**Background**
Builders of small robots and automatic machines need a compact AC servo motor for one axis, with its own position encoder. It runs from a servo amplifier in a cabinet and bolts to the 60 mm motor face their gearboxes and brackets already have. Volume is 100,000 a year. The maker builds small electric motors.

**Goals**
- 200 W: 0.637 N m at 3000 rpm, 2.23 N m peak, up to 6000 rpm in both directions.
- The amplifier supplies three phases at 200 V, 1.6 A continuous and 5.8 A peak.
- Position feedback of 20 bits a turn, serial, on a 5 V supply.
- Shaft loads of 245 N radial, 25 mm ahead of the mounting face, and 74 N axial toward the motor, together, for 15,000 h at 3000 rpm.
- Windings within insulation class B (130 °C) at rated torque in 40 °C air, bolted to a metal machine.
- IP65 with plugs fitted, except at the shaft.
- No holding brake.

**Constraints**
- Mounting face 60 mm square, pilot 50 h7 and 3 mm high, four M5 screws on a 70 mm circle, their heads reached from behind.
- Shaft 14 h6, ending 30 mm ahead of the mounting face, with a seat for a 5 x 5 key and an M5 end thread.
- At most 90 mm behind the face. Body within the 60 mm square; connectors at most 45 mm above the axis.
- At most 1 kg.
- Existing power plug: six places at 2.8 mm pitch, two M2 screws 16.4 mm apart.
- Existing encoder plug: six places at 2 mm pitch, two M2 screws on a diagonal, 12.4 by 7.2 mm apart.
- Casting dies and moulds may have one side slide at most. Assembly is manual, so pieces should go on from one end.

## Design

**What the shaft asks of the bearings**

The side load acts 25 mm ahead of the face. With bearing centres 5.3 and 56 mm behind it, the front bearing carries 245 × 81 / 50.7 = 391 N and the rear one 146 N. The rear bearing also takes the 74 N thrust and a 60 N preload, 134 N in all.

A 6202 in front (about 7.65 kN) lasts (7650/391)³ = 7,490 million turns, or 41,600 h at 3000 rpm. A thin 6902 of the same bore (about 4.3 kN) would reach only some 7,400 h. The rear 6000 (about 4.55 kN) sees an equivalent load near 300 N, which gives about 19,000 h. It sets the life.

**Torque from a 56 mm stator**

The square leaves 56 mm for the stator. I choose twelve slots and ten poles. Twelve slots and eight poles would be simpler to drive at 6000 rpm, but the winding factor falls from 0.93 to 0.87, and cogging comes in 24 coarse steps a turn instead of 60.

The stack is 24 mm long with a 34 mm bore. The rotor is 33 mm across, so the gap is 0.5 mm. Ten N48SH magnets, 3 mm thick, lie on a laminated core inside a 0.15 mm stainless sleeve. A stainless disc in front of the core stops the magnets and takes the balancing holes.

Each tooth carries 66 turns of 0.4 mm wire, with four coils in series to a phase. I estimate 0.44 N m/A cold, still to be tested. Hot magnets cost about 5%, so 1.6 A gives 0.44 × 0.95 × 1.6 = 0.67 N m. At 5.8 A, saturation should leave about 2.27 N m, only 2% over the peak needed. At 6000 rpm the back-EMF is 0.44 × 628 / √3 = 160 V between phases, below the 200 V supply.

**Winding through a 1.4 mm opening**

In a one-piece stator the wire would have to enter through slots 1.4 mm wide at the bore, which leaves no room for a needle to lay ordered layers. I split the stator into twelve T-shaped segments and wind each one in the open. The sheets are stamped in a progressive die that locks them into stacks. A rib and a groove join neighbouring segments. PBT caps and polyester liners insulate each tooth.

Copper loss is 3 × 1.6² × 2.7 Ω = 21 W cold, or about 28 W hot, at 12.7 A/mm². Air round the coils can't carry that away, so the winding, its connection board and all live joints are potted in filled epoxy, which leads the heat to the frame. A failed winding therefore can't be repaired.

**A body in sections**

A single die-cast housing would have fewer joints. But 1.5° of draft over the frame's 33 mm length is 0.9 mm a side, and the frame's wall is only 2 mm at the flats. I extrude the frame in 6063, which needs no draft, and bore it. It is shrunk on the stator with 0.08 mm of interference; about half remains at 85 °C, so a film of retaining adhesive is brushed on the stator first.

The flange and rear bracket are die-cast A380, machined at their fits. The terminal ring between frame and bracket is bakelite. It insulates the power pins, and as a thermoset it doesn't creep under the tie screws as a thermoplastic would. One slide forms its socket.

Four M3 x 50 screws tie bracket, ring and frame to the flange, with 5.3 mm of thread. At 0.6 N m each pulls about 0.6 / (0.2 × 0.003) = 1,000 N. Behind the flange's plate the body's corners are relieved, so the M5 mounting screws and their key have room.

**Keeping the rotor in the middle of its gap**

The rear bearing's position passes through flange, frame, ring and bracket. The flange's spigot and the stator share one 56 mm bore. The ring's rear spigot is turned after potting, true to the stator's bore, so mould and glue errors drop out. Both registers have 0.01 mm of nominal play. The shrink fit opens the front one by an estimated 0.03 mm. With tolerances the front bearing can then sit 0.03 mm off centre, 6% of the gap. I will measure this on the first frames; if they open further, the flange's spigot must be turned larger.

**Fixing the end where the encoder sits**

The encoder's mask stands 0.5 mm from its disc, so the rear bearing must not move axially. A snap ring in its outer ring is clamped between bracket and retainer plate. The front bearing slides, and a wave washer preloads it. Fixing the front bearing instead would let the difference in growth between shaft and housing, over 50 mm, change the encoder's gap.

The snap ring is 28.7 mm across and the potting's rear bore is 28 mm, so the ring can only go on after the stator. The bracket is bored through for this. The washer then lifts the bearing's groove clear of the bracket.

The shaft is C45, turned and ground. Its critical section is the circlip groove, a sharp notch 14.3 mm across: 146 N × 45.2 mm gives 23 MPa of bending. Tripled for the notch that is 69 MPa, against some 250 MPa of bending endurance for C45; peak torque adds only 4 MPa of shear.

**Twenty bits from 512 lines**

A magnetic sensor would be shorter, but it would sit close to the rotor's own field and is harder to bring to 20 bits. I use a glass disc with 512 lines, read optically and interpolated 2,048 times: 1,048,576 counts a turn.

An eccentricity of 0.002 mm at the track's 12.8 mm radius is already 32 arcseconds, against 1.2 for one count. The disc therefore floats 0.2 mm on its hub until it is centred with the shaft turning in its own bearings. A correction table takes out the rest. The magnets' angle is also written to memory, so the disc needs no key.

**Plugs, wires and water**

The power pins stand directly in the connection board, so no phase lead has to be routed. One green lead earths the frame, and the tie screws bond the bracket. Five encoder leads lie in a 100 mm loop behind the board, long enough to plug in with the cover held aside.

O-rings seal front and rear of the motor section. Flat gaskets seal cover and encoder socket, squeezed to 0.8 mm by metal or plastic stops. The power plug's two M2 screws have only 3.7 mm of frame wall; their holes run through, and the potting and the terminal ring's front spigot close them inside.

**Building from the rear**

Bearings, core, magnets and hub go on the loose shaft, whose tip stands on an anvil, so no press force crosses the balls. The rotor drops into the flange. Between centres, the potted stator is guided over it. Bracket, tie screws, snap ring and retainer follow, then carrier, disc, board and cover. The encoder can be reached by removing four screws. Changing the rear bearing means pressing off the hub and aligning the encoder again; the front one is trapped by the pressed-on core, so it isn't a service part.

**Check against the brief**

- Rated and peak torque: to be tested. The peak has the thinner margin.
- 6000 rpm on 200 V: to be tested under load; the estimated 160 V back-EMF leaves 40 V.
- 20 bits, serial, on 5 V: not shown yet. The counts add up, but the board's interpolator, memory and serial driver aren't in the model and have to be chosen; accuracy after correction to be tested.
- 15,000 h under both shaft loads: met by calculation, about 19,000 h at the rear bearing. Grease life is to be tested.
- Class B temperature: to be tested; the high current density makes this the first test.
- IP65: to be tested. The shaft has only the bearing's shield.
- Mounting face, shaft and plug interfaces: met, with the pilot at 49.975 to 50 mm, the shaft at 13.989 to 14 mm, and screws and pins at the brief's spacings.
- Length: met, 80 mm behind the face, of 90 allowed.
- 60 mm square: missed by 2 mm at the encoder socket's pedestal, met by the rest of the housing. At 32 mm above the axis the pedestal stays under the connectors' 45 mm, so before the cover's die is cut I ask the buyer whether it may count as part of the socket. If not, the socket has to sink by 2 mm. Its inner screw's hole, 3.5 mm deep, would then break through the cover's 2.5 mm wall, so that fastening has to be worked out anew; the model doesn't have the lower socket. The rating is laser-marked in the frame's black paint, as a label would stand 0.1 mm outside the square.
- Height: met, 39.2 mm to the top of the encoder socket, under the 45 mm.
- Mass: met, 0.9 kg against 1 kg.
- Brake: none, as asked.
- One slide a tool, assembly from one end: met for the tools, with one slide each for terminal ring and cover and none elsewhere, and for the main build, except that the encoder's socket and its two lead plugs go on from the side. Whether they may is still to be asked of the buyer.

Other weak spots are the encoder carrier's M2 screws, with 2.7 mm of thread in the bracket's web, and the halved shrink fit when hot, which a film of retaining adhesive backs up. Before release the threads are to be tested for stripping, and the fit at peak torque and 85 °C.

design.py (build123d, millimetres) builds the pieces and their assembly, and ends with product, the parts list, where each made piece names the folder of its shop programs. Its other words: bodies: what moves as one, the first standing still; joins: how the copies of a body hold; joints: a tree, each at 0 in the pose drawn; flexible: thin and springy; cables: drawn only; order: each copy with the way it comes from, and how far; show: about six seconds of the product at work; stands: false if it is held, hung or bolted down; mounted: what a wall, door or bench holds; in_place: wound, tied or threaded where it sits; carries: the load of its use; yearly: how many are made in a year; spec: the ratings, loads, sizes and flows of such a product; drives: what moves each axis; tools: tool points with their payload; tolerances: datums, sizes and fits that matter, by piece. Part 1 of 2:

FILE: design.py
"""AC servo motor, 200 W, 200 V, 60 mm flange, with a 20-bit optical encoder.

Round pieces are built about Z, which runs from the shaft's tip to the rear; Y is up.
A size whose name ends in _AT is a depth behind the flange's mounting face.
"""

import math

from build123d import *


# Outline of the body
SIDE = 60
HALF = SIDE / 2
RELIEF, RELIEF_R, EDGE_R = 19.5, 6, 1.2  # corner reliefs for the mounting screws and their key
FRAME_AT, RING_AT, BRACKET_AT, GASKET_AT, END_AT = 9.5, 42.5, 51.5, 57.5, 80
TIE_R, TIE_ANGLE, TIE_HOLE, TIE_LENGTH = 31.5, 31.5, 3.4, 50
DOWEL_D, DOWEL_LENGTH, DOWEL_ANGLE, DOWEL_PRESS, DOWEL_PLAY = 3, 8, 90 - TIE_ANGLE, 0.02, 0.1  # clocks the frame on the flange
LONG_DOWEL_D, LONG_DOWEL_L, LONG_DOWEL_IN, LONG_DOWEL_PLAY = 2, 16, 4, 0.04  # from the frame through the terminal ring into the bracket
LONG_DOWEL_R, LONG_DOWEL_ANGLE = 30.2, 247

# Allowances
STOCK = 0.5  # on cast faces that are machined
LEAD_IN, SHORT_LEAD_IN, CAST_R, SEAM = 0.4, 0.25, 0.6, 0.3  # SEAM: the chamfer on the rear edge of flange, ring and bracket
DRAFT_OUT, DRAFT_IN, DRAFT_COVER, DRAFT_RESIN, DRAFT_RING = 1.5, 3, 1, 0.5, 1
SPIGOT_PLAY, SEAT_PLAY, PRESS, PLUG_GRIP, GLUE = 0.04, 0.01, 0.04, 0.02, 0.03
REGISTER_PLAY = 0.01  # of the two spigots that line up the bearings: flange in frame, terminal ring in bracket
BEARING_PRESS, HUB_PRESS = 0.004, 0.015  # the journals are k5, in bearings of C3 clearance
SHRINK_FIT = 0.08  # of the frame on the stator; half of it is left at 85 C
TAP_DRILL = {1.6: 1.25, 2: 1.6, 2.5: 2.05, 3: 2.5, 5: 4.2}
PITCH = {1.6: 0.35, 2: 0.4, 2.5: 0.45, 3: 0.5, 5: 0.8}

# Front flange: the usual face of 60 mm servo motors, pilot 50 h7 and four M5 on a circle of 70
PLATE_T, PLATE_R, PLATE_BLEND = 6, 5, 0.8
PILOT_D, PILOT_H = 50, 3
MOUNT_R, MOUNT_HOLE, MOUNT_SINK = 35, 5.5, 6.8
TIE_SINK = 3.7
OPENING_D, LIP_T = 26, 1.5
FRONT_SPIGOT_H, FRONT_SPIGOT_BORE = 3.5, 52.6
CORD, GROOVE_DEEP, GROOVE_WIDE, GROOVE_FROM = 1, 0.8, 1.4, 0.7  # O-rings and their grooves
POCKET_IN, POCKET_OUT, POCKET_AT, RIBS, RIB_T, RIB_AT = 19.8, 25.4, 2.5, 8, 2, 8.5  # ribs and boss keep 0.6 from the potting

# Bearings: bore, outside, width, shoulder of the inner ring, bore of the outer ring
FRONT_BEARING = (15, 35, 11, 20.4, 30)  # 6202
REAR_BEARING = (10, 26, 8, 14.6, 22.6)  # 6000 NR
SNAP_OD, SNAP_T, SNAP_GAP, SNAP_GROOVE, SNAP_SLOT, SNAP_FROM = 28.7, 0.84, 3, 24.5, 0.87, 1.35  # its snap ring and groove
WASHER_OD, WASHER_ID, WASHER_T, WASHER_H = 34.6, 29, 0.4, 1.3  # 3 high when free, 60 N as fitted
WASHER_AT = LIP_T - PILOT_H
FRONT_BEARING_AT = WASHER_AT + WASHER_H
CLIP_AT = FRONT_BEARING_AT + FRONT_BEARING[2]
CLIP_T, CLIP_GROOVE, CLIP_SLOT, CLIP_LUG, CLIP_BACK, CLIP_EYE, CLIP_GAP = 1, 14.3, 1.1, 3.6, 2.2, 1.7, 3.3  # DIN 471

# Stator: twelve segments, X along the tooth
TEETH, STATOR_OD, STATOR_BORE, STACK, STACK_AT, SHEET = 12, 56, 34, 24, 15, 0.5
TOOTH_W, YOKE_X, SHOE_X, SHOE_TIP, SHOE_W, SLOT_R = 4.6, 24.6, 18, 17.2, 7.4, 0.3
RIB_AT_R, RIB_R = 26.7, 0.6  # rib and groove between segments
PEG_X, PEG_L, PEG_W, PEG_H, PEG_PLAY = 25.4, 2.6, 1.3, 2, 0.1
STATOR_LOCKS, LOCK_PEG, LOCK_PEG_H, LOCK_GRIP = ((19.8, 0), (22.4, 0)), 1.3, 0.25, 0.02  # half-sheared pegs that lock each sheet into the next
LINER_T, LINER_PROUD, LINER_LIP, FLAP_X, FLAP_GAP = 0.2, 1.5, 0.7, 17.6, 0.03  # the liner stands out at both ends and wraps the coil's side
CAP_T, CAP_R, CAP_PLATE, CAP_OUT, CAP_PLATE_W, CAP_PLAY = 2.2, 0.7, 1, 27.2, 11.6, 0.02
GUIDE_H, GUIDE_OUT, GUIDE_W, INNER_GUIDE_H, INNER_GUIDE_T, INNER_GUIDE_W = 4.8, 25.7, 8.8, 3.6, 0.8, 6.6
WIRE, WIRE_OVER, WIRE_PITCH, LAYERS = 0.4, 0.45, 0.46, (13, 13, 13, 11, 11, 8)  # 66 turns of grade 2 enamelled wire
COIL_W, COIL_X = TOOTH_W + 2 * LINER_T, YOKE_X - LINER_T - CAP_PLAY  # the coil's inner width and its outer end
GUIDE_X, GUIDE_FROM = COIL_X - LAYERS[0] * WIRE_PITCH - CAP_PLAY, LINER_PROUD + 0.1  # the inner guide's face; it overhangs the liners
BLOCK_X, BLOCK_H, WIRE_SLOT, WIRE_SLOT_X, REST_X, REST_D, REST_H = 14.7, 4, 1.1, 16.8, 17.6, 1.2, 6  # terminal block and the board's rest
COIL_PIN_X, COIL_PIN_Y, COIL_PIN_D, COIL_PIN_L, COIL_PIN_IN = 15.8, COIL_W / 2 - CAP_R, 0.6, 6, 1.8
COIL_PINS = ((COIL_PIN_X, -COIL_PIN_Y), (COIL_PIN_X, COIL_PIN_Y))  # start and end of the coil
STAR_OD, STAR_ID, STAR_T, PIN_HOLE = 48.4, 29, 1, 1  # connection board; the rear bearing passes through it
STAR_AT = STACK_AT + STACK + REST_H
EARTH_HOLE, EARTH_HOLE_R, EARTH_HOLE_ANGLE, EARTH_LEAD = 1.1, 22.6, 118, 1.4
POT_AT, POT_END, POT_BORE, POT_RELIEF, POT_SKIN, POT_RIB = 9.1, 49.2, 28, 36, 0.3, 1.2
POT_MOUTH, POT_MOUTH_ANGLE = FRONT_BEARING[1], 20  # a cone at the bore's mouth, into which the front bearing rises while the snap ring is fitted

# Stator frame and terminal ring
FRAME_L, FRAME_BORE, FRAME_RAW_BORE = RING_AT - FRAME_AT, 55, 54
BOND_R, BOND_ANGLE, BOND_TURN, BOND_ROOM, BOND_DEEP = 30.2, 149, 155, 5.8, 6  # the frame's earth screw and its pocket in the ring
PLUG_SCREW_X, PLUG_SCREW_AT, PLUG_SINK, PLUG_DEEP = 8.2, 40.5, 2.3, 4.5  # M2, through 3.7 of wall; the potting closes them from inside
RING_L, RING_SPIGOT_H, RING_BORE, RING_WALL = BRACKET_AT - RING_AT, 2, 52.4, 2
REAR_SPIGOT_D, REAR_SPIGOT_H, REAR_SPIGOT_BORE, RING_STOCK = 53, 3, 49.6, 0.3
WELL_L, WELL_W, WELL_AT = 16.4, 4.2, 47.5  # the power socket
WELL_FLOOR, WELL_WALL = 25.8, 1.2
PINS, POWER_PITCH, SIGNAL_PITCH = 6, 2.8, 2
BARRIER_T, BARRIER_H = 0.8, 1  # ribs that lengthen the creepage way between the power pins
WELL_KEY, WELL_KEY_X, WELL_KEY_SUNK = 1, 2 * POWER_PITCH, 0.2  # a rib on the front wall, which refuses a reversed plug
PIN_D, PIN_UP, PIN_DOWN, PIN_COLLAR, PIN_COLLAR_H = 0.8, 4.2, 4.5, 1.2, 0.4
POWER_UP, POWER_BEND, POWER_ROWS = 3.4, 1.2, (21.9, 19.4)  # the power pins' tails enter the board in two rows

# Rotor
SHAFT_D, SHAFT_OUT, COLLAR_D, COLLAR_T = 14, 30, 19, 2  # 14 h6
KEY_W, KEY_DEEP, KEY_L, KEY_ANGLE = 5, 3, 14, -50  # seat for a 5 x 5 parallel key
END_THREAD, END_DRILL, END_SINK = 8, 12, 6  # M5
POLES, ROTOR_OD, ROTOR_L, CORE_BORE, CORE_FLAT, CORE_LOCK_R = 10, 33, 25, 14, 13.2, 10.5
ROTOR_AT = STACK_AT + (STACK - ROTOR_L) / 2
MAGNET_W, MAGNET_T, MAGNET_EDGE, MAGNET_CHAMFER, MAGNET_BOND, POLE_RIB = 8, 3, 2.2, 0.5, 0.05, 0.5
SLEEVE_T, SLEEVE_R, SLEEVE_HOLE = 0.15, 0.5, 28  # its bore keeps 0.1 from the magnets' crowns, for their tolerance and the adhesive
INERTIA_T = 1.5  # brings the rotor to 0.25e-4 kg m2; it lies in front, away from the connection board's live pads
INERTIA_AT = ROTOR_AT - INERTIA_T
NECK_D, STUB_D, STUB_AT, STUB_THREAD, STUB_DRILL = 12.5, 6, 64.5, 7, 10

# Rear bracket
BRACKET_L = GASKET_AT - BRACKET_AT
NOTCH_FLOOR, NOTCH_R = 2.7, 3.2  # seats of the tie screws' heads
BOSS_D, BOSS_H, WEB_FROM, LAND_D = 31, 1.5, 3.2, 49.6
REAR_PILOT_D, REAR_PILOT_H, CLAMP, SNAP_ROOM = 39, 1, 0.15, 29  # the snap ring stands proud of its counterbore by CLAMP
RETAINER_AT = GASKET_AT + REAR_PILOT_H + CLAMP
REAR_BEARING_AT = RETAINER_AT + SNAP_FROM - REAR_BEARING[2]
RETAINER_OD, RETAINER_ID, RETAINER_T, RETAINER_R, RETAINER_ANGLE, LUG_D = 37.6, 26.3, 0.8, 16.4, 30, 6
BLIND_THREAD, BLIND_DRILL = 6, 7.5  # tapped holes for screws 6 long
TAG_HOLE, TAG_RING, TAG_T, TAG_L, TAG_W, TAG_EYE, TAG_BEND = 2.7, 4.8, 0.3, 8.5, 2.5, 1.2, 3.3
LOCK_D, LOCK_T, LOCK_TEETH = 5.5, 0.4, 9  # DIN 6798 A

# Encoder
CARRIER_OD, CARRIER_H, CARRIER_DECK, CARRIER_BORE = 48, 6, 4.2, 35
CARRIER_SCREW_R, CARRIER_ANGLES, CARRIER_SEAT, SPOT_FACE = 21.6, (0, 125, 240), 5.3, 5  # uneven, so that it fits one way only
POST_R, POST_D, POST_ANGLE, LAMP_NOTCH, NOTCH_FROM = 20.8, 4.4, 30, 6, 2.2
SHROUD_AT = GASKET_AT + CARRIER_H
SHROUD_OD, SHROUD_H, SHROUD_WALL, SHROUD_HOLE, SHROUD_SPIGOT = 36.6, 6, 1.2, 16, 1.8  # its hole passes over the hub's flange
LUG_R, LUG_H, LUG_PLAY = 21, 1.2, 0.15  # keys the shroud in the carrier's notch
PILOT_PEG, PILOT_PEG_R, PILOT_PEG_ANGLES, PILOT_PEG_HOLE = 1, 17.65, (15, 185), 1.2  # they put the board's sensor over the lamp
TRACK_R, LAMP_D, LAMP_H, LAMP_RIM, LAMP_RIM_T = 12.8, 4.7, 3.7, 5.4, 0.3  # its beam is 4.2 across
DISC_AT, DISC_OD, DISC_BORE, DISC_T, DISC_FLOAT = 66, 30, 10, 1, 0.2  # the disc floats on the hub until its track is centred
HUB_D, HUB_FLANGE, HUB_FLANGE_T, HUB_NOSE, HUB_BORE_L = 13, 15, 1, 3.3, 5  # a gripper takes the hub by its nose
HUB_AT = REAR_BEARING_AT + REAR_BEARING[2]
BOARD_AT, BOARD_OD, BOARD_HOLE, BOARD_T = 70, 47, 8, 1.2
SENSOR_L, SENSOR_W, SENSOR_H, MASK_L, MASK_W = 8, 5, 2.5, 2.6, 2.2  # the mask lies 0.5 from the disc, and wholly in the beam
# Connectors: header (length, width, height), plug (length, width, height, height of its latch), depth of the plug in the header, pitch
GH, CORES = ((9.5, 4, 4.2), (7.5, 5.7, 3, 1.15), 3, 1.25), 5  # JST GH
SH = ((4, 4.25, 2.9), (3, 5, 2, 0), 3.2, 1)  # JST SH
HEADER_XY, LAMP_HEADER_XY, PLUG_LIFT = (-10.5, -5), (0, 19.6), 0.4

# Encoder cover and socket
GASKET_T, FOAM_T, GASKET_GAP = 1, 1.2, 0.8  # rubber under the cover and foam under the socket, free; both as squeezed
COVER_STOP, SOCKET_STOP = 5.6, 3  # collars round the screws, which set that gap
COVER_AT = GASKET_AT + GASKET_GAP
COVER_L, COVER_EDGE_R, COVER_ROUND = END_AT - COVER_AT, 2, 0.8
STEP_AT, STEP_SIDE, STEP_IN, STEP_R = 74.5, 10.7, 22.6, 3  # steps for the cover's screws
COVER_SCREW_R, COVER_SCREW_ANGLE, COVER_HOLE, COVER_WALL = 30, 60, 2.9, 2
SOCKET_X, SOCKET_AT = 9.2, 69.6
PEDESTAL_L, PEDESTAL_W, PEDESTAL_R, PEDESTAL_TOP = 19, 15, 2.2, 32
WINDOW_L, WINDOW_W, WINDOW_R, PASS_L, PASS_W = 12.6, 3.4, 1.5, 8.8, 5.2  # wider in the middle, where the lead's plug passes
SOCKET_L, SOCKET_W, SOCKET_H, SOCKET_BASE, SOCKET_RIM = 16.8, 11.6, 6.4, 1, 0.3
SOCKET_SCREW = (6.4, -4.2)
SOCKET_THREAD, SOCKET_DRILL = 2.8, 3.5
INSERT_XY, INSERT_D, INSERT_L = (6.2, 3.6), 3, 3

BASE = (Align.CENTER, Align.CENTER, Align.MIN)
TOP = (Align.CENTER, Align.CENTER, Align.MAX)


def tan(angle):
    return math.tan(math.radians(angle))


def polar(r, angle):
    return r * math.cos(math.radians(angle)), r * math.sin(math.radians(angle))


def repeated(corners, count=4):
    """Corners (x, y, radius), repeated round the axis."""
    return [(*tuple(Vector(x, y).rotate(Axis.Z, 360 / count * k))[:2], r) for k in range(count) for x, y, r in corners]


def outline(corners, plane=Plane.XY):
    """A face through corners (x, y) or (x, y, radius)."""
    with BuildSketch() as flat:
        Polygon(*[c[:2] for c in corners], align=None)
        for x, y, *radius in corners:
            if any(radius):
                fillet(flat.vertices().sort_by_distance((x, y, 0))[0], radius[0])
    face = flat.sketch.face()
    return plane * (face if face.normal_at().Z > 0 else -face)


def section(points):
    """Half the section of a round shape, through points (r, z)."""
    return outline(points, Plane.XZ)


def drafted(corners, start, end, draft):
    """A prism on corners that run anticlockwise, from z = start to z = end, whose walls lean in by the draft."""
    inset, smaller = abs(end - start) * tan(draft), []
    for k, (x, y, *radius) in enumerate(corners):
        here = Vector(x, y)
        come, go = (here - Vector(corners[k - 1][:2])).normalized(), (Vector(corners[(k + 1) % len(corners)][:2]) - here).normalized()
        moved = here + Vector(0, 0, 1).cross(come + go) * (inset / (1 + come.dot(go)))
        smaller.append((moved.X, moved.Y, radius[0] - inset * math.copysign(1, come.cross(go).Z) if any(radius) else 0))
    with BuildPart() as prism:
        loft([outline(corners, level(start)), outline(smaller, level(end))], ruled=True)
    return prism.part


def level(z):
    return Plane.XY.offset(z)


def body_corners(edge=EDGE_R):
    """The square with relieved corners that all sections of the body share."""
    return repeated([(HALF, RELIEF, edge), (RELIEF, RELIEF, RELIEF_R), (RELIEF, HALF, edge)])


def tapped(d, thread, drill, sink=0.0):
    """A blind tapped hole from z = 0 downward, with the tap drill's end under it."""
    core = TAP_DRILL[d] / 2
    mouth = [(sink / 2, 0), (d / 2, (d - sink) / 2)] if sink else [(d / 2, 0)]
    with BuildPart() as hole:
        revolve(section([(0, 0), *mouth, (d / 2, -thread), (core, -thread), (core, -drill + core * tan(20)), (0, -drill)]), Axis.Z)
    return hole.part


def flipped(z):
    """Work on a face that looks forward."""
    return Plane((0, 0, z), x_dir=(1, 0, 0), z_dir=(0, 0, -1))


# ---------------------------------------------------------------- housing


FLANGE_PARTING = PLATE_T - 1


def flange_pocket():
    back = FRAME_AT + STOCK
    with BuildPart() as pocket:
        with BuildSketch(level(back)) as mouth:
            Circle(POCKET_OUT)
            Circle(POCKET_IN, mode=Mode.SUBTRACT)
            Polygon((0, 0), polar(SIDE, 0), polar(SIDE, 360 / RIBS), align=None, mode=Mode.INTERSECT)
            with PolarLocations(HALF / 2, 2, 0, 720 / RIBS):
                Rectangle(HALF, RIB_T, mode=Mode.SUBTRACT)
            fillet(mouth.vertices(), 1.8)
        extrude(amount=POCKET_AT - back, taper=DRAFT_IN)
        fillet(pocket.faces().sort_by(Axis.Z)[0].edges(), 1)
    return pocket.part


def flange_casting():
    back, seat, lip = FRAME_AT + STOCK, FRONT_BEARING[1] / 2 - STOCK, WASHER_AT + STOCK
    tip, hole = FRAME_AT + FRONT_SPIGOT_H, MOUNT_HOLE / 2
    pilot, spigot, bore = PILOT_D / 2 + STOCK, STATOR_OD / 2 + STOCK, FRONT_SPIGOT_BORE / 2
    with BuildPart() as casting:
        with BuildSketch(level(FLANGE_PARTING)) as plate:
            RectangleRounded(SIDE, SIDE, PLATE_R)
        extrude(amount=PLATE_T - FLANGE_PARTING, taper=DRAFT_IN)
        fillet(casting.faces().sort_by(Axis.Z)[-1].edges(), PLATE_BLEND)
        extrude(plate.sketch, amount=-FLANGE_PARTING - STOCK, taper=DRAFT_OUT)
        add(drafted(body_corners(), FLANGE_PARTING, back, DRAFT_OUT))
        chamfer(casting.faces().sort_by(Axis.Z)[-1].edges(), STOCK + SEAM)
        revolve(section([(0, -PILOT_H), (pilot - 0.15, -PILOT_H), (pilot, -STOCK, CAST_R), (pilot + 1, -STOCK), (pilot + 1, 0), (0, 0)]), Axis.Z)
        revolve(section([(bore - 0.2, back), (spigot, back), (spigot - 0.15, tip), (bore, tip)]), Axis.Z)
        opening = [(OPENING_D / 2 + 0.1, -PILOT_H), (OPENING_D / 2, lip)]
        revolve(section([(0, -PILOT_H), *opening, (seat - 0.2, lip, 0.8), (seat + 0.2, back), (0, back)]), Axis.Z, mode=Mode.SUBTRACT)
        with PolarLocations(0, RIBS):
            add(flange_pocket(), mode=Mode.SUBTRACT)
        revolve(section([(0, back), (0, RIB_AT), (bore - 0.3, RIB_AT, 0.5), (bore - 0.2, back)]), Axis.Z, mode=Mode.SUBTRACT)
        with BuildPart(mode=Mode.PRIVATE) as mount:
            mouth = MOUNT_SINK / 2
            revolve(section([(0, -STOCK), (mouth + STOCK, -STOCK), (hole + 0.15, mouth - hole - 0.15), (hole, PLATE_T), (0, PLATE_T)]), Axis.Z)
        with PolarLocations(MOUNT_R, 4, 45):
            add(mount.part, mode=Mode.SUBTRACT)
    return casting.part


def flange_front_cut():
    """The turned line over pilot and mounting face, (r, z)."""
    pilot = PILOT_D / 2 - SEAT_PLAY / 2
    return [(pilot - LEAD_IN, -PILOT_H), (pilot, LEAD_IN - PILOT_H), (pilot, 0, 0.2), (SIDE * 0.7, 0)]


def flange_rear_cut():
    spigot, tip = (STATOR_OD - REGISTER_PLAY) / 2, FRAME_AT + FRONT_SPIGOT_H
    return [(spigot - LEAD_IN, tip), (spigot, tip - LEAD_IN), (spigot, FRAME_AT, 0.2), (SIDE * 0.62, FRAME_AT)]


def flange_seat_cut():
    seat = (FRONT_BEARING[1] + SEAT_PLAY) / 2
    return [(seat + LEAD_IN, RIB_AT), (seat, RIB_AT - LEAD_IN), (seat, WASHER_AT, 0.2), (OPENING_D / 2 - 1, WASHER_AT)]


def make_flange():
    tip, groove, floor = FRAME_AT + FRONT_SPIGOT_H, FRAME_AT + GROOVE_FROM, STATOR_OD / 2 - GROOVE_DEEP
    with BuildPart() as flange:
        add(flange_casting())
        front, rear, seat = flange_front_cut(), flange_rear_cut(), flange_seat_cut()
        revolve(section([*front, (front[-1][0], -PILOT_H)]), Axis.Z, mode=Mode.SUBTRACT)
        revolve(section([*rear, (rear[-1][0], tip)]), Axis.Z, mode=Mode.SUBTRACT)
        revolve(section([*seat, (seat[-1][0], seat[0][1])]), Axis.Z, mode=Mode.SUBTRACT)
        revolve(section([(floor, groove), (HALF, groove), (HALF, groove + GROOVE_WIDE), (floor, groove + GROOVE_WIDE)]), Axis.Z, mode=Mode.SUBTRACT)
        with PolarLocations(TIE_R, 4, TIE_ANGLE), Locations(flipped(0).location):
            CounterSinkHole(3 / 2, TIE_SINK / 2, FRAME_AT, 90)
        with Locations((*polar(TIE_R, DOWEL_ANGLE), FRAME_AT)):
            Cylinder((DOWEL_D - DOWEL_PRESS) / 2, DOWEL_LENGTH / 2 + 1, align=TOP, mode=Mode.SUBTRACT)
    return flange.part


def frame_bore_cut():
    seat, shoulder = STATOR_OD / 2, STACK_AT + STACK - FRAME_AT
    bore = FRAME_BORE / 2
    return [(seat + LEAD_IN, 0), (seat, LEAD_IN / tan(30)), (seat, shoulder), (bore, shoulder), (bore, FRAME_L - SHORT_LEAD_IN), (bore + SHORT_LEAD_IN, FRAME_L)]


def frame_profile(bore):
    with BuildSketch() as profile:
        add(outline(body_corners()))
        Circle(bore / 2, mode=Mode.SUBTRACT)
        with PolarLocations(TIE_R, 4, TIE_ANGLE):
            Circle(TIE_HOLE / 2, mode=Mode.SUBTRACT)
    return profile.sketch


def make_frame():
    with BuildPart() as frame:
        extrude(frame_profile(FRAME_RAW_BORE), FRAME_L)
        revolve(section([(0, 0), *frame_bore_cut(), (0, FRAME_L)]), Axis.Z, mode=Mode.SUBTRACT)
        with Locations(Plane((0, HALF, PLUG_SCREW_AT - FRAME_AT), x_dir=(1, 0, 0), z_dir=(0, 1, 0))), GridLocations(2 * PLUG_SCREW_X, 0, 2, 1):
            CounterSinkHole(2 / 2, PLUG_SINK / 2, PLUG_DEEP, 90)  # for the power plug's screws
        with Locations(polar(TIE_R, DOWEL_ANGLE)):
            Cylinder((DOWEL_D + DOWEL_PLAY) / 2, DOWEL_LENGTH / 2 + 0.5, align=BASE, mode=Mode.SUBTRACT)
        with Locations((*polar(LONG_DOWEL_R, LONG_DOWEL_ANGLE), FRAME_L)):
            Cylinder(LONG_DOWEL_D / 2, LONG_DOWEL_IN + 1, align=TOP, mode=Mode.SUBTRACT)  # H7, for the dowel's m6
        with Locations((*polar(BOND_R, BOND_ANGLE), FRAME_L)):
            add(tapped(2.5, BLIND_THREAD, BLIND_DRILL), mode=Mode.SUBTRACT)
    return frame.part


def pin_places(pitch):
    return [(k - (PINS - 1) / 2) * pitch for k in range(PINS)]


RING_TIP = RING_L + REAR_SPIGOT_H - 0.1


def ring_room():
    """The terminal ring's inside, round the box of the power socket."""
    bore, rear, turn = RING_BORE / 2, REAR_SPIGOT_BORE / 2, RING_L - RING_WALL
    front, box_from = -RING_SPIGOT_H, WELL_AT - RING_AT - WELL_W / 2 - WELL_WALL
    with BuildPart() as room:
        revolve(section([(0, front), (bore, front), (bore - 0.15, turn - 1, 1), (rear, turn + 0.3, 1), (rear - 0.05, RING_L), (rear, RING_TIP), (0, RING_TIP)]), Axis.Z)
        with BuildSketch(level(RING_L)):
            with Locations((0, WELL_FLOOR - WELL_WALL - 0.1)):
                RectangleRounded(WELL_L + 2 * WELL_WALL + 0.3, 2 * WELL_W, 1, align=(Align.CENTER, Align.MIN))
        extrude(amount=box_from - RING_L, taper=DRAFT_RING, mode=Mode.SUBTRACT)
    return room.part


def ring_pocket():
    """Room for the frame's earth screw and its tag, open to the inside."""
    with BuildPart() as pocket:
        with BuildSketch(level(-RING_SPIGOT_H)):
            with Locations(Rot(0, 0, BOND_ANGLE) * Pos(BOND_R, 0) * Rot(0, 0, BOND_TURN)):
                SlotCenterPoint((BOND_ROOM, 0), (0, 0), BOND_ROOM + 0.2)
        extrude(amount=RING_SPIGOT_H + BOND_DEEP, taper=DRAFT_RING)
        fillet(pocket.faces().sort_by(Axis.Z)[-1].edges(), 0.5)
    return pocket.part


def ring_well():
    """The power socket's recess, with its barriers, its key and its pin holes."""
    middle = WELL_AT - RING_AT
    with BuildPart() as well:
        with BuildSketch(Plane((0, HALF + 1, middle), x_dir=(1, 0, 0), z_dir=(0, 1, 0))):
            RectangleRounded(WELL_L, WELL_W, 0.4)
        extrude(amount=WELL_FLOOR - HALF - 1, taper=DRAFT_RING)
        with Locations((0, WELL_FLOOR, middle)), GridLocations(POWER_PITCH, 0, PINS - 1, 1):
            Box(BARRIER_T, 2 * BARRIER_H, WELL_W, mode=Mode.SUBTRACT)
        with BuildSketch(Plane((WELL_KEY_X, WELL_FLOOR, middle - WELL_W / 2), x_dir=(1, 0, 0), z_dir=(0, 1, 0))):
            RectangleRounded(WELL_KEY + 0.1, 2 * WELL_KEY + 0.1, 0.3)
        extrude(amount=HALF - WELL_KEY_SUNK - WELL_FLOOR, taper=DRAFT_RING, mode=Mode.SUBTRACT)
        with Locations(*[Plane((x, WELL_FLOOR, middle), z_dir=(0, 1, 0)) for x in pin_places(POWER_PITCH)]):
            Cylinder(PIN_D / 2 + GLUE, WELL_WALL + 0.1, align=TOP)
    return well.part


def ring_body():
    """The terminal ring as moulded, before its inside and its socket are taken out."""
    front, rear, back = FRAME_BORE / 2 + RING_STOCK, REAR_SPIGOT_D / 2 + RING_STOCK, RING_L + RING_STOCK
    floor = RING_L - GROOVE_DEEP
    with BuildPart() as ring:
        add(drafted(body_corners(), -RING_STOCK, back, DRAFT_RING))
        chamfer(ring.faces().sort_by(Axis.Z)[-1].edges(), RING_STOCK + SEAM)
        revolve(section([(0, -RING_SPIGOT_H), (front - 0.05, -RING_SPIGOT_H), (front, 0), (rear, 0), (rear, back), (rear - 0.05, RING_TIP), (0, RING_TIP)]), Axis.Z)
        revolve(section([(rear, floor), (rear + GROOVE_WIDE, floor), (rear + GROOVE_WIDE, back), (rear, back)]), Axis.Z, mode=Mode.SUBTRACT)  # for the O-ring
        with Locations((0, 0, -RING_STOCK)):
            with PolarLocations(TIE_R, 4, TIE_ANGLE):
                Cone(TIE_HOLE / 2 - 0.05, TIE_HOLE / 2 + 0.05, back + RING_STOCK, align=BASE, mode=Mode.SUBTRACT)
            with Locations(polar(LONG_DOWEL_R, LONG_DOWEL_ANGLE)):
                Cone(LONG_DOWEL_D / 2 + 0.05, LONG_DOWEL_D / 2 + 0.15, back + RING_STOCK, align=BASE, mode=Mode.SUBTRACT)
    return ring.part


def ring_front_cut():
    spigot = (FRAME_BORE - SPIGOT_PLAY) / 2
    return [(spigot - SHORT_LEAD_IN, -RING_SPIGOT_H), (spigot, SHORT_LEAD_IN - RING_SPIGOT_H), (spigot, 0, 0.2), (SIDE * 0.62, 0)]


def ring_rear_cut():
    spigot = (REAR_SPIGOT_D - REGISTER_PLAY) / 2
    return [(spigot - SHORT_LEAD_IN, RING_TIP), (spigot, RING_TIP - SHORT_LEAD_IN), (spigot, RING_L, 0.2), (SIDE * 0.62, RING_L)]


def make_terminal_ring():
    with BuildPart() as ring:
        add(ring_body())
        add(ring_room(), mode=Mode.SUBTRACT)
        add(ring_well(), mode=Mode.SUBTRACT)
        add(ring_pocket(), mode=Mode.SUBTRACT)
        for cut in (ring_front_cut(), ring_rear_cut()):
            revolve(section([*cut, (cut[-1][0], cut[0][1])]), Axis.Z, mode=Mode.SUBTRACT)
    return ring.part


def bracket_casting():
    back, top = BRACKET_L + STOCK, BRACKET_L + REAR_PILOT_H + STOCK
    recess, land, pilot = REAR_SPIGOT_D / 2 - STOCK, REAR_SPIGOT_H - 0.3, REAR_PILOT_D / 2 + STOCK
    seat = REAR_BEARING[1] / 2 - STOCK
    x, y = polar(TIE_R, TIE_ANGLE)
    with BuildPart() as casting:
        add(drafted(body_corners(), -STOCK, back, DRAFT_OUT))
        chamfer(casting.faces().sort_by(Axis.Z)[-1].edges(), STOCK + SEAM)
        revolve(section([(0, back), (pilot, back), (pilot - 0.1, top), (0, top)]), Axis.Z)
        hollow = [(recess + 0.1, -STOCK), (recess - 0.1, land), (LAND_D / 2 + 0.5, land), (LAND_D / 2, WEB_FROM)]
        revolve(section([(0, -STOCK), *hollow, (0, WEB_FROM)]), Axis.Z, mode=Mode.SUBTRACT)
        with BuildSketch(level(WEB_FROM)) as boss:
            Circle(BOSS_D / 2)
            with PolarLocations(RETAINER_R, 3, RETAINER_ANGLE):
                Circle(LUG_D / 2)
            fillet([v for v in boss.vertices() if math.hypot(v.X, v.Y) < BOSS_D / 2 + 0.01 and abs(v.Y) > 0.01], 1.5)
        extrude(amount=-WEB_FROM - BOSS_H, taper=DRAFT_OUT)
        web = casting.faces().filter_by(Axis.Z).filter_by_position(Axis.Z, WEB_FROM - 0.01, WEB_FROM + 0.01)[0]
        fillet(web.inner_wires()[0].edges(), CAST_R)
        revolve(section([(0, -BOSS_H), (seat - 0.25, -BOSS_H), (seat + 0.25, top), (0, top)]), Axis.Z, mode=Mode.SUBTRACT)
        notch = [(x - NOTCH_R, y - NOTCH_R, NOTCH_R - 0.2), (SIDE * 0.6, y - NOTCH_R), (SIDE * 0.6, RELIEF + 2), (x - NOTCH_R, RELIEF + 2)]
        with BuildPart(mode=Mode.PRIVATE) as screw_seat:
            add(drafted(notch, top, NOTCH_FLOOR, DRAFT_OUT))
            with Locations((x, y, NOTCH_FLOOR)):
                Cone(TIE_HOLE / 2, TIE_HOLE / 2 + 0.15, NOTCH_FLOOR + STOCK, align=TOP)
        with PolarLocations(0, 4):
            add(screw_seat.part, mode=Mode.SUBTRACT)
    return casting.part


def bracket_recess_cut():
    bore = REAR_SPIGOT_D / 2
    return [(bore + SHORT_LEAD_IN, 0), (bore, SHORT_LEAD_IN), (bore, REAR_SPIGOT_H, 0.2), (LAND_D / 2, REAR_SPIGOT_H)]


def bracket_rear_cut():
    pilot, top = (REAR_PILOT_D - SPIGOT_PLAY) / 2, BRACKET_L + REAR_PILOT_H
    return [(pilot - 0.3, top), (pilot, top - 0.3), (pilot, BRACKET_L, 0.2), (SIDE * 0.62, BRACKET_L)]


def bracket_seat_cut():
    """Bored right through, so that the bracket slides over the bearing that is already on the shaft."""
    seat = (REAR_BEARING[1] + SEAT_PLAY) / 2
    return [(seat + LEAD_IN, -BOSS_H), (seat, LEAD_IN / tan(30) - BOSS_H), (seat, BRACKET_L + REAR_PILOT_H)]


def bracket_snap_cut():
    top = BRACKET_L + REAR_PILOT_H
    floor = top + CLAMP - SNAP_T
    return [(SNAP_ROOM / 2 + 0.15, top), (SNAP_ROOM / 2, top - 0.15), (SNAP_ROOM / 2, floor, 0.1), (REAR_BEARING[1] / 2 - 0.5, floor)]


def carrier_screws():
    return [polar(CARRIER_SCREW_R, angle) for angle in CARRIER_ANGLES]


def make_bracket():
    top = BRACKET_L + REAR_PILOT_H
    with BuildPart() as bracket:
        add(bracket_casting())
        recess, rear, seat, snap = bracket_recess_cut(), bracket_rear_cut(), bracket_seat_cut(), bracket_snap_cut()
        revolve(section([(SIDE, -1), (SIDE, 0), *recess, (recess[-1][0], -1)]), Axis.Z, mode=Mode.SUBTRACT)
        revolve(section([(0, top + 1), (0, top), *rear, (rear[-1][0], top + 1)]), Axis.Z, mode=Mode.SUBTRACT)
        revolve(section([(0, -BOSS_H), *seat, (0, top)]), Axis.Z, mode=Mode.SUBTRACT)
        revolve(section([*snap, (snap[-1][0], top)]), Axis.Z, mode=Mode.SUBTRACT)
        with Locations((0, 0, top)), PolarLocations(RETAINER_R, 3, RETAINER_ANGLE):
            add(tapped(2, BLIND_THREAD, BLIND_DRILL), mode=Mode.SUBTRACT)
        with Locations(*carrier_screws()):
            Hole(2 / 2)
        with PolarLocations(COVER_SCREW_R, 4, COVER_SCREW_ANGLE):
            Hole(2.5 / 2)
        with Locations(polar(LONG_DOWEL_R, LONG_DOWEL_ANGLE)):
            Cylinder((LONG_DOWEL_D + LONG_DOWEL_PLAY) / 2, LONG_DOWEL_L - LONG_DOWEL_IN - RING_L + 0.5, align=BASE, mode=Mode.SUBTRACT)
    return bracket.part


def make_retainer():
    with BuildPart() as retainer:
        with BuildSketch():
            Circle(RETAINER_OD / 2)
            Circle(RETAINER_ID / 2, mode=Mode.SUBTRACT)
            with PolarLocations(RETAINER_R, 3, RETAINER_ANGLE):
                Circle(2.2 / 2, mode=Mode.SUBTRACT)
        extrude(amount=RETAINER_T)
    return retainer.part


# ---------------------------------------------------------------- stator


def make_stator_lamination():
    half, out = 180 / TEETH, (STATOR_OD + SHRINK_FIT) / 2
    slot = [(0, SHOE_W / 2), (SHOE_TIP, SHOE_W / 2, SLOT_R), (SHOE_X, TOOTH_W / 2, SLOT_R), (YOKE_X, TOOTH_W / 2, SLOT_R), (YOKE_X, HALF), (0, HALF)]
    with BuildPart() as lamination:
        with BuildSketch():
            Circle(out)
            Circle(STATOR_BORE / 2, mode=Mode.SUBTRACT)
            Polygon((0, 0), polar(SIDE, -half), polar(SIDE, half), align=None, mode=Mode.INTERSECT)
            for side in (1, -1):
                add(outline([(x, side * y, *r) for x, y, *r in slot]), mode=Mode.SUBTRACT)
            with Locations(polar(RIB_AT_R, half)):
                Circle(RIB_R - 0.02)
            with Locations(polar(RIB_AT_R, -half)):
                Circle(RIB_R, mode=Mode.SUBTRACT)
            with Locations((PEG_X, 0)):
                SlotOverall(PEG_L, PEG_W, mode=Mode.SUBTRACT)
        extrude(amount=SHEET)
        with Locations(*STATOR_LOCKS):
            Cylinder(LOCK_PEG / 2, LOCK_PEG_H, align=BASE, mode=Mode.SUBTRACT)
            with Locations((0, 0, SHEET)):
                Cylinder((LOCK_PEG + LOCK_GRIP) / 2, LOCK_PEG_H, align=BASE)
    return lamination.part


def make_insulator():
    """The cap of a tooth's front end. Its bridge stands between the two liners and carries the coil's head over their edges."""
    inner, back = GUIDE_X - INNER_GUIDE_T, YOKE_X + CAP_PLAY
    with BuildPart() as cap:
        with BuildSketch(Plane.YZ.offset(inner)) as bridge:
            Rectangle(TOOTH_W - 2 * CAP_PLAY, CAP_T, align=(Align.CENTER, Align.MIN))
            fillet(bridge.vertices().group_by(Axis.Y)[-1], CAP_R - LINER_T)
        extrude(amount=back + 0.4 - inner)
        for out, wide, high, draft in ((CAP_OUT, CAP_PLATE_W, CAP_PLATE, 0), (GUIDE_OUT, GUIDE_W, GUIDE_H, DRAFT_RESIN)):  # plate and outer guide
            with BuildSketch():
                Circle(out)
                with Locations((back, 0)):
                    Rectangle(HALF, wide, align=(Align.MIN, Align.CENTER), mode=Mode.INTERSECT)
            extrude(amount=high, taper=draft)
        with Locations((inner + INNER_GUIDE_T / 2, 0, GUIDE_FROM)):
            Box(INNER_GUIDE_T, INNER_GUIDE_W, INNER_GUIDE_H - GUIDE_FROM, align=BASE)
        with BuildSketch():
            with Locations((PEG_X, 0)):
                SlotOverall(PEG_L - PEG_PLAY, PEG_W - PEG_PLAY)
        extrude(amount=-PEG_H)
        chamfer(cap.faces().sort_by(Axis.Z)[0].edges(), 0.2)
    return cap.part


def make_terminal_insulator():
    """The cap of the rear end. Its block is moulded round the coil's two pins, and its slot keeps the wire's start away from the later layers."""
    with BuildPart() as cap:
        add(make_insulator())
        with BuildSketch(level(GUIDE_FROM)) as block:
            with Locations((BLOCK_X, 0)):
                Rectangle(GUIDE_X - BLOCK_X, INNER_GUIDE_W, align=(Align.MIN, Align.CENTER))
            fillet(block.vertices().group_by(Axis.X)[0], 0.6)
        extrude(amount=BLOCK_H - GUIDE_FROM)
        with Locations((WIRE_SLOT_X, WRAP_R - COIL_PIN_Y - 0.05, CAP_T)):
            Box(GUIDE_X - WIRE_SLOT_X, WIRE_SLOT, BLOCK_H, align=(Align.MIN, Align.CENTER, Align.MIN), mode=Mode.SUBTRACT)
        with Locations((REST_X, 0, BLOCK_H)):
            Cylinder(REST_D / 2, REST_H - BLOCK_H, align=BASE)
        with Locations((0, 0, BLOCK_H - COIL_PIN_IN)), Locations(*COIL_PINS):
            add(make_coil_pin(), mode=Mode.SUBTRACT)
        with Locations(*STATOR_LOCKS):
            Cylinder(LOCK_PEG / 2 + 0.1, LOCK_PEG_H + 0.1, align=BASE, mode=Mode.SUBTRACT)
    return cap.part


def make_coil_pin():
    with BuildPart() as pin:
        Cylinder(COIL_PIN_D / 2, COIL_PIN_L, align=BASE)
        chamfer(pin.edges().filter_by(GeomType.CIRCLE), COIL_PIN_D / 4)
    return pin.part


def liner_corners():
    """The slot liner's outside: past the shoe's tip, along tooth and yoke, and back down the middle of the slot, between two coils."""
    foot, tip = Vector(SHOE_X, TOOTH_W / 2), Vector(SHOE_TIP, SHOE_W / 2)
    lip = tip + (tip - foot).normalized() * LINER_LIP
    flap = [(x, x * tan(180 / TEETH) - FLAP_GAP) for x in (YOKE_X, FLAP_X)]
    return [(lip.X, lip.Y), (foot.X, foot.Y), (YOKE_X, TOOTH_W / 2), *flap]


def make_slot_liner():
    with BuildPart() as liner:
        with BuildSketch(level(-LINER_PROUD)):
            with BuildLine():
                FilletPolyline(*liner_corners(), radius=2 * LINER_T)
                offset(amount=LINER_T, side=Side.LEFT, closed=True)
            make_face()
        extrude(amount=STACK + 2 * LINER_PROUD)
    return liner.part


WRAP_R = (COIL_PIN_D + WIRE_PITCH) / 2
WIRE_START = (COIL_PIN_X, -COIL_PIN_Y - WRAP_R, STACK + BLOCK_H + WIRE_PITCH / 2)
OUT, ACROSS, ALONG = Vector(1, 0, 0), Vector(0, 1, 0), Vector(0, 0, 1)


def winding():
    """The wire's way from pin to pin, in quarter turns: (straight, the way it bends next, radius, outward shift in that bend).
    Turns lie straight and side by side in the slots, and cross over in the corners. Each end is wrapped three times; half a wrap is drawn"""
    moves = [0, 0, 0]
    for layer, turns in enumerate(LAYERS):
        way = -1 if layer % 2 else 1
        moves += [way, 0, 0, 0] * (turns - 2) + [way] + ([0, 0, "out", 0, 0] if layer < len(LAYERS) - 1 else [0, 0])
    first, last = (COIL_X - (turns - 0.5) * WIRE_PITCH - COIL_PIN_X for turns in (LAYERS[0], LAYERS[-1]))
    lead_in = [(0, ACROSS), (0, OUT), (first - 3 * WRAP_R, -ALONG), (BLOCK_H - CAP_T - 2 * WRAP_R, OUT), (0, -ACROSS)]
    lead_out = [(0, -OUT), (last - WRAP_R, ACROSS), (0, OUT)]
    straights, ways = (COIL_W - 2 * CAP_R, STACK + 2 * (CAP_T - CAP_R)), (-ALONG, ACROSS, ALONG, -ACROSS)
    radius, steps = CAP_R + WIRE_PITCH / 2, []
    for k, move in enumerate(moves):
        out = move == "out"
        steps.append((straights[k % 2] + WIRE_PITCH * out if k else 0, ways[k % 4], radius, 0 if out else move * WIRE_PITCH))
        radius += WIRE_PITCH * out
    return [(*step, WRAP_R, 0) for step in lead_in] + steps + [(*step, WRAP_R, 0) for step in lead_out]


def make_coil():
    at, way, edges = Vector(WIRE_START), -OUT, []
    for straight, side, radius, shift in winding():
        corner = at + way * straight
        turn = [corner + way * polar(radius, a)[1] + side * (radius - polar(radius, a)[0]) + OUT * (shift * a / 90) for a in range(0, 91, 18)]
        if straight:
            edges.append(Edge.make_line(at, corner))
        edges.append(Edge.make_spline(turn, [way, side]) if shift else Edge.make_tangent_arc(corner, way, turn[-1]))
        at, way = turn[-1], side
    with BuildPart() as coil:
        with BuildSketch(Plane(WIRE_START, x_dir=ACROSS, z_dir=-OUT)):
            RegularPolygon(WIRE_OVER / 2, 8, major_radius=False, rotation=22.5)  # round enamelled wire
        sweep(path=Wire(edges), clean=False)
    return coil.part


def tooth_angles():
    return [(k + 0.5) * 360 / TEETH for k in range(TEETH)]


def power_tails():
    """Where the six power pins enter the connection board."""
    return [(x, POWER_ROWS[k % 2]) for k, x in enumerate(pin_places(POWER_PITCH))]


def make_connection_board():
    with BuildPart() as board:
        with BuildSketch():
            Circle(STAR_OD / 2)
            Circle(STAR_ID / 2, mode=Mode.SUBTRACT)
            with PolarLocations(0, TEETH, tooth_angles()[0]), Locations(*COIL_PINS):
                Circle(PIN_HOLE / 2, mode=Mode.SUBTRACT)
            with Locations(*power_tails()):
                Circle(PIN_HOLE / 2, mode=Mode.SUBTRACT)
            with Locations(polar(EARTH_HOLE_R, EARTH_HOLE_ANGLE)):
                Circle(EARTH_HOLE / 2, mode=Mode.SUBTRACT)
        extrude(amount=STAR_T)
    return board.part


POWER_TAIL = WELL_AT - STAR_AT + 0.1


def make_power_pin(row):
    """An angled pin. Its origin lies on the socket's floor."""
    with BuildPart() as pin:
        with BuildLine():
            FilletPolyline((0, POWER_UP, 0), (0, row - WELL_FLOOR, 0), (0, row - WELL_FLOOR, -POWER_TAIL), radius=POWER_BEND)
        with BuildSketch(Plane.XZ.offset(-POWER_UP)):
            Circle(PIN_D / 2)
        sweep()
        chamfer([edge for face in pin.faces().filter_by(GeomType.PLANE) for edge in face.edges()], PIN_D / 4)
    return pin.part


def make_short_power_pin():
    return make_power_pin(POWER_ROWS[0])


def make_long_power_pin():
    return make_power_pin(POWER_ROWS[1])


def earth_way():
    """The green lead, from the eye of the frame's tag to the connection board: (place, heading)."""
    inward, over = BOND_ANGLE + BOND_TURN, STAR_AT + STAR_T + 1.7
    eye = Vector(polar(BOND_R, BOND_ANGLE)) + Vector(polar(TAG_BEND, inward))
    between = (BOND_ANGLE + EARTH_HOLE_ANGLE) / 2
    return [((eye.X, eye.Y, RING_AT + TAG_L - TAG_BEND - TAG_W / 2), (*polar(1, inward + 30), 0.2)),
            ((*polar(EARTH_HOLE_R, between), over), (*polar(1, between - 90), 0)),
            ((*polar(EARTH_HOLE_R, EARTH_HOLE_ANGLE), STAR_AT + STAR_T), (*polar(0.5, EARTH_HOLE_ANGLE - 90), -1))]


def head_room():
    """What a coil's head and its two guides take up, over the end of the stack."""
    with BuildPart() as room:
        for turns in sorted(set(LAYERS)):
            build = sum(n >= turns for n in LAYERS) * WIRE_PITCH + 0.01
            inner = COIL_X - turns * WIRE_PITCH - 2 * CAP_PLAY
            with BuildSketch(Plane.YZ.offset(inner)) as head:
                Rectangle(COIL_W + 2 * build, CAP_T + build, align=(Align.CENTER, Align.MIN))
                fillet(head.vertices().group_by(Axis.Y)[-1], CAP_R + build)
            extrude(amount=YOKE_X + 0.1 - inner)
        with Locations((YOKE_X, 0)):
            Box(GUIDE_OUT + CAP_PLAY - YOKE_X, GUIDE_W, GUIDE_H, align=(Align.MIN, Align.CENTER, Align.MIN))
        with Locations((GUIDE_X, 0)):
            Box(INNER_GUIDE_T, INNER_GUIDE_W, INNER_GUIDE_H + 0.05, align=(Align.MAX, Align.CENTER, Align.MIN))
    return room.part

def make_potting():
    """Filled epoxy round both ends of the winding, the board and every live joint; it carries the coils' heat to the frame.
    It also fills the slots, the gaps between the wires and the earth screw's pocket, where it isn't drawn"""
    bore, skin, rear, frame = STATOR_BORE / 2, STATOR_BORE / 2 + POT_SKIN, STACK_AT + STACK, STATOR_OD / 2
    heel, spigot = GUIDE_OUT - POT_SKIN, FRAME_AT + FRONT_SPIGOT_H + POT_SKIN
    ledge, mouth = STACK_AT - INNER_GUIDE_H, POT_MOUTH / 2
    on_stack = [(bore, 0), (skin, 0), (skin, GUIDE_FROM), (heel, GUIDE_FROM), (heel, CAP_PLATE), (CAP_OUT, CAP_PLATE), (CAP_OUT, 0)]
    front = [*[(r, STACK_AT - z) for r, z in on_stack], (frame, STACK_AT), (frame, spigot), (GUIDE_OUT - 0.1, spigot), (GUIDE_OUT - 0.1, POT_AT, 0.5),
             (POT_RELIEF / 2, POT_AT, 0.5), (POT_RELIEF / 2, ledge), (mouth, ledge), (bore, ledge + (mouth - bore) / tan(POT_MOUTH_ANGLE))]
    back = [*[(r, rear + z) for r, z in on_stack], (FRAME_BORE / 2, rear), (FRAME_BORE / 2, RING_AT - RING_SPIGOT_H), (RING_BORE / 2, RING_AT - RING_SPIGOT_H),
            (RING_BORE / 2, POT_END), (POT_BORE / 2, POT_END), (POT_BORE / 2, rear + GUIDE_FROM), (bore, rear + GUIDE_FROM)]
    with BuildPart() as potting:
        revolve(section(back), Axis.Z)
        with BuildPart(mode=Mode.SUBTRACT):
            with Locations((0, 0, RING_AT - RING_SPIGOT_H)):
                Cylinder(HALF, RING_L, align=BASE)
            add(Pos(0, 0, RING_AT) * ring_room(), mode=Mode.SUBTRACT)
        revolve(section(front), Axis.Z)
        with BuildSketch(level(STACK_AT)):
            with PolarLocations(bore + POT_SKIN / 2, TEETH):
                Rectangle(POT_SKIN - 0.05, POT_RIB)
        extrude(amount=STACK)  # in the slots' openings
        head = head_room()
        with PolarLocations(0, TEETH, tooth_angles()[0]):
            with Locations(flipped(STACK_AT).location, level(rear).location):
                add(head, mode=Mode.SUBTRACT)
            with Locations((BLOCK_X, 0, rear)):
                Box(COIL_X - (LAYERS[-1] - 1) * WIRE_PITCH - BLOCK_X, INNER_GUIDE_W, CAP_T + len(LAYERS) * WIRE_PITCH + 0.1, align=(Align.MIN, Align.CENTER, Align.MIN), mode=Mode.SUBTRACT)
            with Locations((0, 0, rear + BLOCK_H)), Locations(*COIL_PINS, (REST_X, 0)):
                Cylinder(REST_D / 2, COIL_PIN_L - COIL_PIN_IN, align=BASE, mode=Mode.SUBTRACT)
        with BuildSketch(level(STAR_AT)):
            Circle(STAR_OD / 2)
            Circle(STAR_ID / 2, mode=Mode.SUBTRACT)
        extrude(amount=STAR_T, mode=Mode.SUBTRACT)
        with BuildSketch(level(WELL_AT - POWER_TAIL)):
            with Locations(*[(x, y - PIN_HOLE / 2) for x, y in power_tails()]):
                Rectangle(PIN_HOLE, WELL_FLOOR - POWER_ROWS[1] + PIN_HOLE, align=(Align.CENTER, Align.MIN))
        extrude(amount=POWER_TAIL + PIN_HOLE / 2, mode=Mode.SUBTRACT)
        places, headings = zip(*earth_way())
        lead = Edge.make_spline([Vector(p) for p in places], [Vector(h).normalized() for h in headings])
        with BuildSketch(Plane(places[0], z_dir=headings[0])):
            Circle(EARTH_LEAD / 2 + 0.1)
        sweep(path=lead, mode=Mode.SUBTRACT)
    return potting.part


def pin_profile():
    r, collar, point = PIN_D / 2, PIN_COLLAR / 2, 0.15
    return [(0, -PIN_DOWN), (r - point, -PIN_DOWN), (r, 2 * point - PIN_DOWN), (r, 0), (collar, 0), (collar, PIN_COLLAR_H), (r, PIN_COLLAR_H),
            (r, PIN_UP - 2 * point), (r - point, PIN_UP), (0, PIN_UP)]


def make_contact_pin():
    with BuildPart() as pin:
        revolve(section(pin_profile()), Axis.Z)
    return pin.part


# ---------------------------------------------------------------- rotor

SHAFT_SEATS = {  # diameter, from, to
    "output": (SHAFT_D - 0.005, -SHAFT_OUT, FRONT_BEARING_AT - COLLAR_T),
    "collar": (COLLAR_D, FRONT_BEARING_AT - COLLAR_T, FRONT_BEARING_AT),
    "front bearing": (FRONT_BEARING[0] + BEARING_PRESS, FRONT_BEARING_AT, INERTIA_AT),
    "core": (CORE_BORE + PRESS, INERTIA_AT, ROTOR_AT + ROTOR_L + 0.5),  # knurled
    "neck": (NECK_D, ROTOR_AT + ROTOR_L + 0.5, REAR_BEARING_AT),
    "rear bearing": (REAR_BEARING[0] + BEARING_PRESS, REAR_BEARING_AT, HUB_AT - 0.3),
    "stub": (STUB_D + HUB_PRESS, HUB_AT - 0.3, STUB_AT),
}


def shaft_line(names):
    """The turned line over some seats, each with a lead-in at the end that looks away from the collar."""
    line = []
    for name in names:
        d, a, b = SHAFT_SEATS[name]
        lead = LEAD_IN if name == "output" else 0.2
        front = [(d / 2 - lead, a), (d / 2, a + lead)] if name in ("output", "collar") else [(d / 2, a)]
        line += front + ([(d / 2, b)] if name == "output" else [(d / 2, b - lead), (d / 2 - lead, b)])
    return line


def make_shaft():
    groove = [(CLIP_GROOVE / 2, CLIP_AT), (HALF, CLIP_AT), (HALF, CLIP_AT + CLIP_SLOT), (CLIP_GROOVE / 2, CLIP_AT + CLIP_SLOT)]
    with BuildPart() as shaft:
        revolve(section([(0, -SHAFT_OUT), *shaft_line(SHAFT_SEATS), (0, STUB_AT)]), Axis.Z)
        revolve(section(groove), Axis.Z, mode=Mode.SUBTRACT)
        with Locations(flipped(-SHAFT_OUT)):
            add(tapped(5, END_THREAD, END_DRILL, END_SINK), mode=Mode.SUBTRACT)
        with Locations((0, 0, STUB_AT)):
            add(tapped(3, STUB_THREAD, STUB_DRILL, TIE_SINK), mode=Mode.SUBTRACT)
        with BuildSketch(Plane((SHAFT_D / 2 - KEY_DEEP, 0, -SHAFT_OUT), x_dir=(0, 0, 1), z_dir=(1, 0, 0))):
            SlotCenterToCenter(2 * KEY_L, KEY_W)
        extrude(amount=KEY_DEEP, mode=Mode.SUBTRACT)
    return shaft.part


def core_corners():
    """Ten flats for the magnets, with a low rib between neighbours."""
    seat, top = MAGNET_W / 2 + 0.05, CORE_FLAT + POLE_RIB
    return repeated([(top, -seat, 0), (CORE_FLAT, -seat, 0), (CORE_FLAT, seat, 0), (top, seat, 0)], POLES)


ROTOR_LOCKS = [polar(CORE_LOCK_R, 720 / POLES * k) for k in range(POLES // 2)]


def make_rotor_lamination():
    with BuildPart() as lamination:
        with BuildSketch():
            add(outline(core_corners()))
            Circle(CORE_BORE / 2, mode=Mode.SUBTRACT)
        extrude(amount=SHEET)
        with Locations(*ROTOR_LOCKS):
            Cylinder(LOCK_PEG / 2, LOCK_PEG_H, align=BASE, mode=Mode.SUBTRACT)
            with Locations((0, 0, SHEET)):
                Cylinder((LOCK_PEG + LOCK_GRIP) / 2, LOCK_PEG_H, align=BASE)
    return lamination.part


def make_magnet():
    """A tile that thins toward its edges, against cogging; its chamfered ends lead the sleeve on."""
    half = MAGNET_W / 2
    with BuildPart() as magnet:
        with BuildSketch():
            with BuildLine():
                Polyline((MAGNET_EDGE, half), (0, half), (0, -half), (MAGNET_EDGE, -half))
                ThreePointArc((MAGNET_EDGE, -half), (MAGNET_T, 0), (MAGNET_EDGE, half))
            make_face()
        extrude(amount=ROTOR_L)
        chamfer(magnet.edges().filter_by(GeomType.CIRCLE), MAGNET_CHAMFER)
    return magnet.part


def make_inertia_disc():
    with BuildPart() as disc:  # without the small holes that balance each rotor
        Cylinder(ROTOR_OD / 2, INERTIA_T, align=BASE)
        Hole(CORE_BORE / 2)
    return disc.part


def make_sleeve():
    """A drawn can. Its lip stops on the magnets' ends, and its round edge leads the rotor into the stator."""
    out, inside, top = ROTOR_OD / 2, ROTOR_OD / 2 - SLEEVE_T, ROTOR_L + SLEEVE_T
    wall = [(inside, 0), (out, 0), (out, top, SLEEVE_R + SLEEVE_T), (SLEEVE_HOLE / 2, top), (SLEEVE_HOLE / 2, ROTOR_L), (inside, ROTOR_L, SLEEVE_R)]
    with BuildPart() as sleeve:
        revolve(section(wall), Axis.Z)
    return sleeve.part


# ---------------------------------------------------------------- encoder

HUB_SEAT = DISC_AT - HUB_AT
HUB_L = HUB_SEAT + HUB_NOSE


def hub_outside():
    nose = DISC_BORE / 2 - DISC_FLOAT
    return [(HUB_D / 2 - 0.3, 0), (HUB_D / 2, 0.3), (HUB_D / 2, HUB_SEAT - HUB_FLANGE_T), (HUB_FLANGE / 2, HUB_SEAT - HUB_FLANGE_T), (HUB_FLANGE / 2, HUB_SEAT),
            (nose, HUB_SEAT), (nose, HUB_L - 0.3), (nose - 0.3, HUB_L)]


def hub_inside():
    return [(STUB_D / 2 + 0.3, 0), (STUB_D / 2, 0.3), (STUB_D / 2, HUB_BORE_L), (TIE_HOLE / 2, HUB_BORE_L), (TIE_HOLE / 2, HUB_L)]


def make_hub():
    with BuildPart() as hub:
        revolve(section([*hub_outside(), *hub_inside()[::-1]]), Axis.Z)
    return hub.part


def make_code_disc():
    with BuildPart() as disc:
        Cylinder(DISC_OD / 2, DISC_T, align=BASE)
        Hole(DISC_BORE / 2)
    return disc.part


POST_TOP = BOARD_AT - GASKET_AT


def carrier_casting():
    out, skirt, bore = CARRIER_OD / 2, REAR_PILOT_D / 2 - STOCK, CARRIER_BORE / 2
    ring = [(skirt + 0.1, -STOCK), (out, -STOCK), (out - 0.2, CARRIER_H), (bore + 0.1, CARRIER_H), (bore, CARRIER_DECK), (skirt - 0.15, CARRIER_DECK)]
    with BuildPart() as casting:
        revolve(section(ring), Axis.Z)
        with Locations((0, 0, CARRIER_H)), PolarLocations(POST_R, 3, POST_ANGLE):
            Cone(POST_D / 2 + 0.1, POST_D / 2 - 0.1, POST_TOP + STOCK - CARRIER_H, align=BASE)
        with BuildSketch(level(CARRIER_H)):
            with Locations((0, bore)):
                Rectangle(LAMP_NOTCH, CARRIER_BORE / 2)
        extrude(amount=NOTCH_FROM - CARRIER_H, taper=DRAFT_OUT, mode=Mode.SUBTRACT)  # open to the rear: the lamp's lead drops in under the shroud's lug
    return casting.part


def carrier_seat_cut():
    seat = REAR_PILOT_D / 2
    return [(seat + 0.3, 0), (seat, 0.3), (seat, REAR_PILOT_H + 0.5, 0.2), (seat - 1, REAR_PILOT_H + 0.5)]


def make_carrier():
    with BuildPart() as carrier:
        add(carrier_casting())
        seat = carrier_seat_cut()
        revolve(section([(HALF, -1), (HALF, 0), *seat, (seat[-1][0], -1)]), Axis.Z, mode=Mode.SUBTRACT)
        split(bisect_by=level(POST_TOP), keep=Keep.BOTTOM)
        with Locations((0, 0, POST_TOP)), PolarLocations(POST_R, 3, POST_ANGLE):
            add(tapped(2, BLIND_THREAD, BLIND_DRILL), mode=Mode.SUBTRACT)
        with Locations((0, 0, CARRIER_H)), Locations(*carrier_screws()):
            CounterBoreHole(2.2 / 2, SPOT_FACE / 2, CARRIER_H - CARRIER_SEAT)
    return carrier.part


def pilot_pegs():
    return [polar(PILOT_PEG_R, angle) for angle in PILOT_PEG_ANGLES]
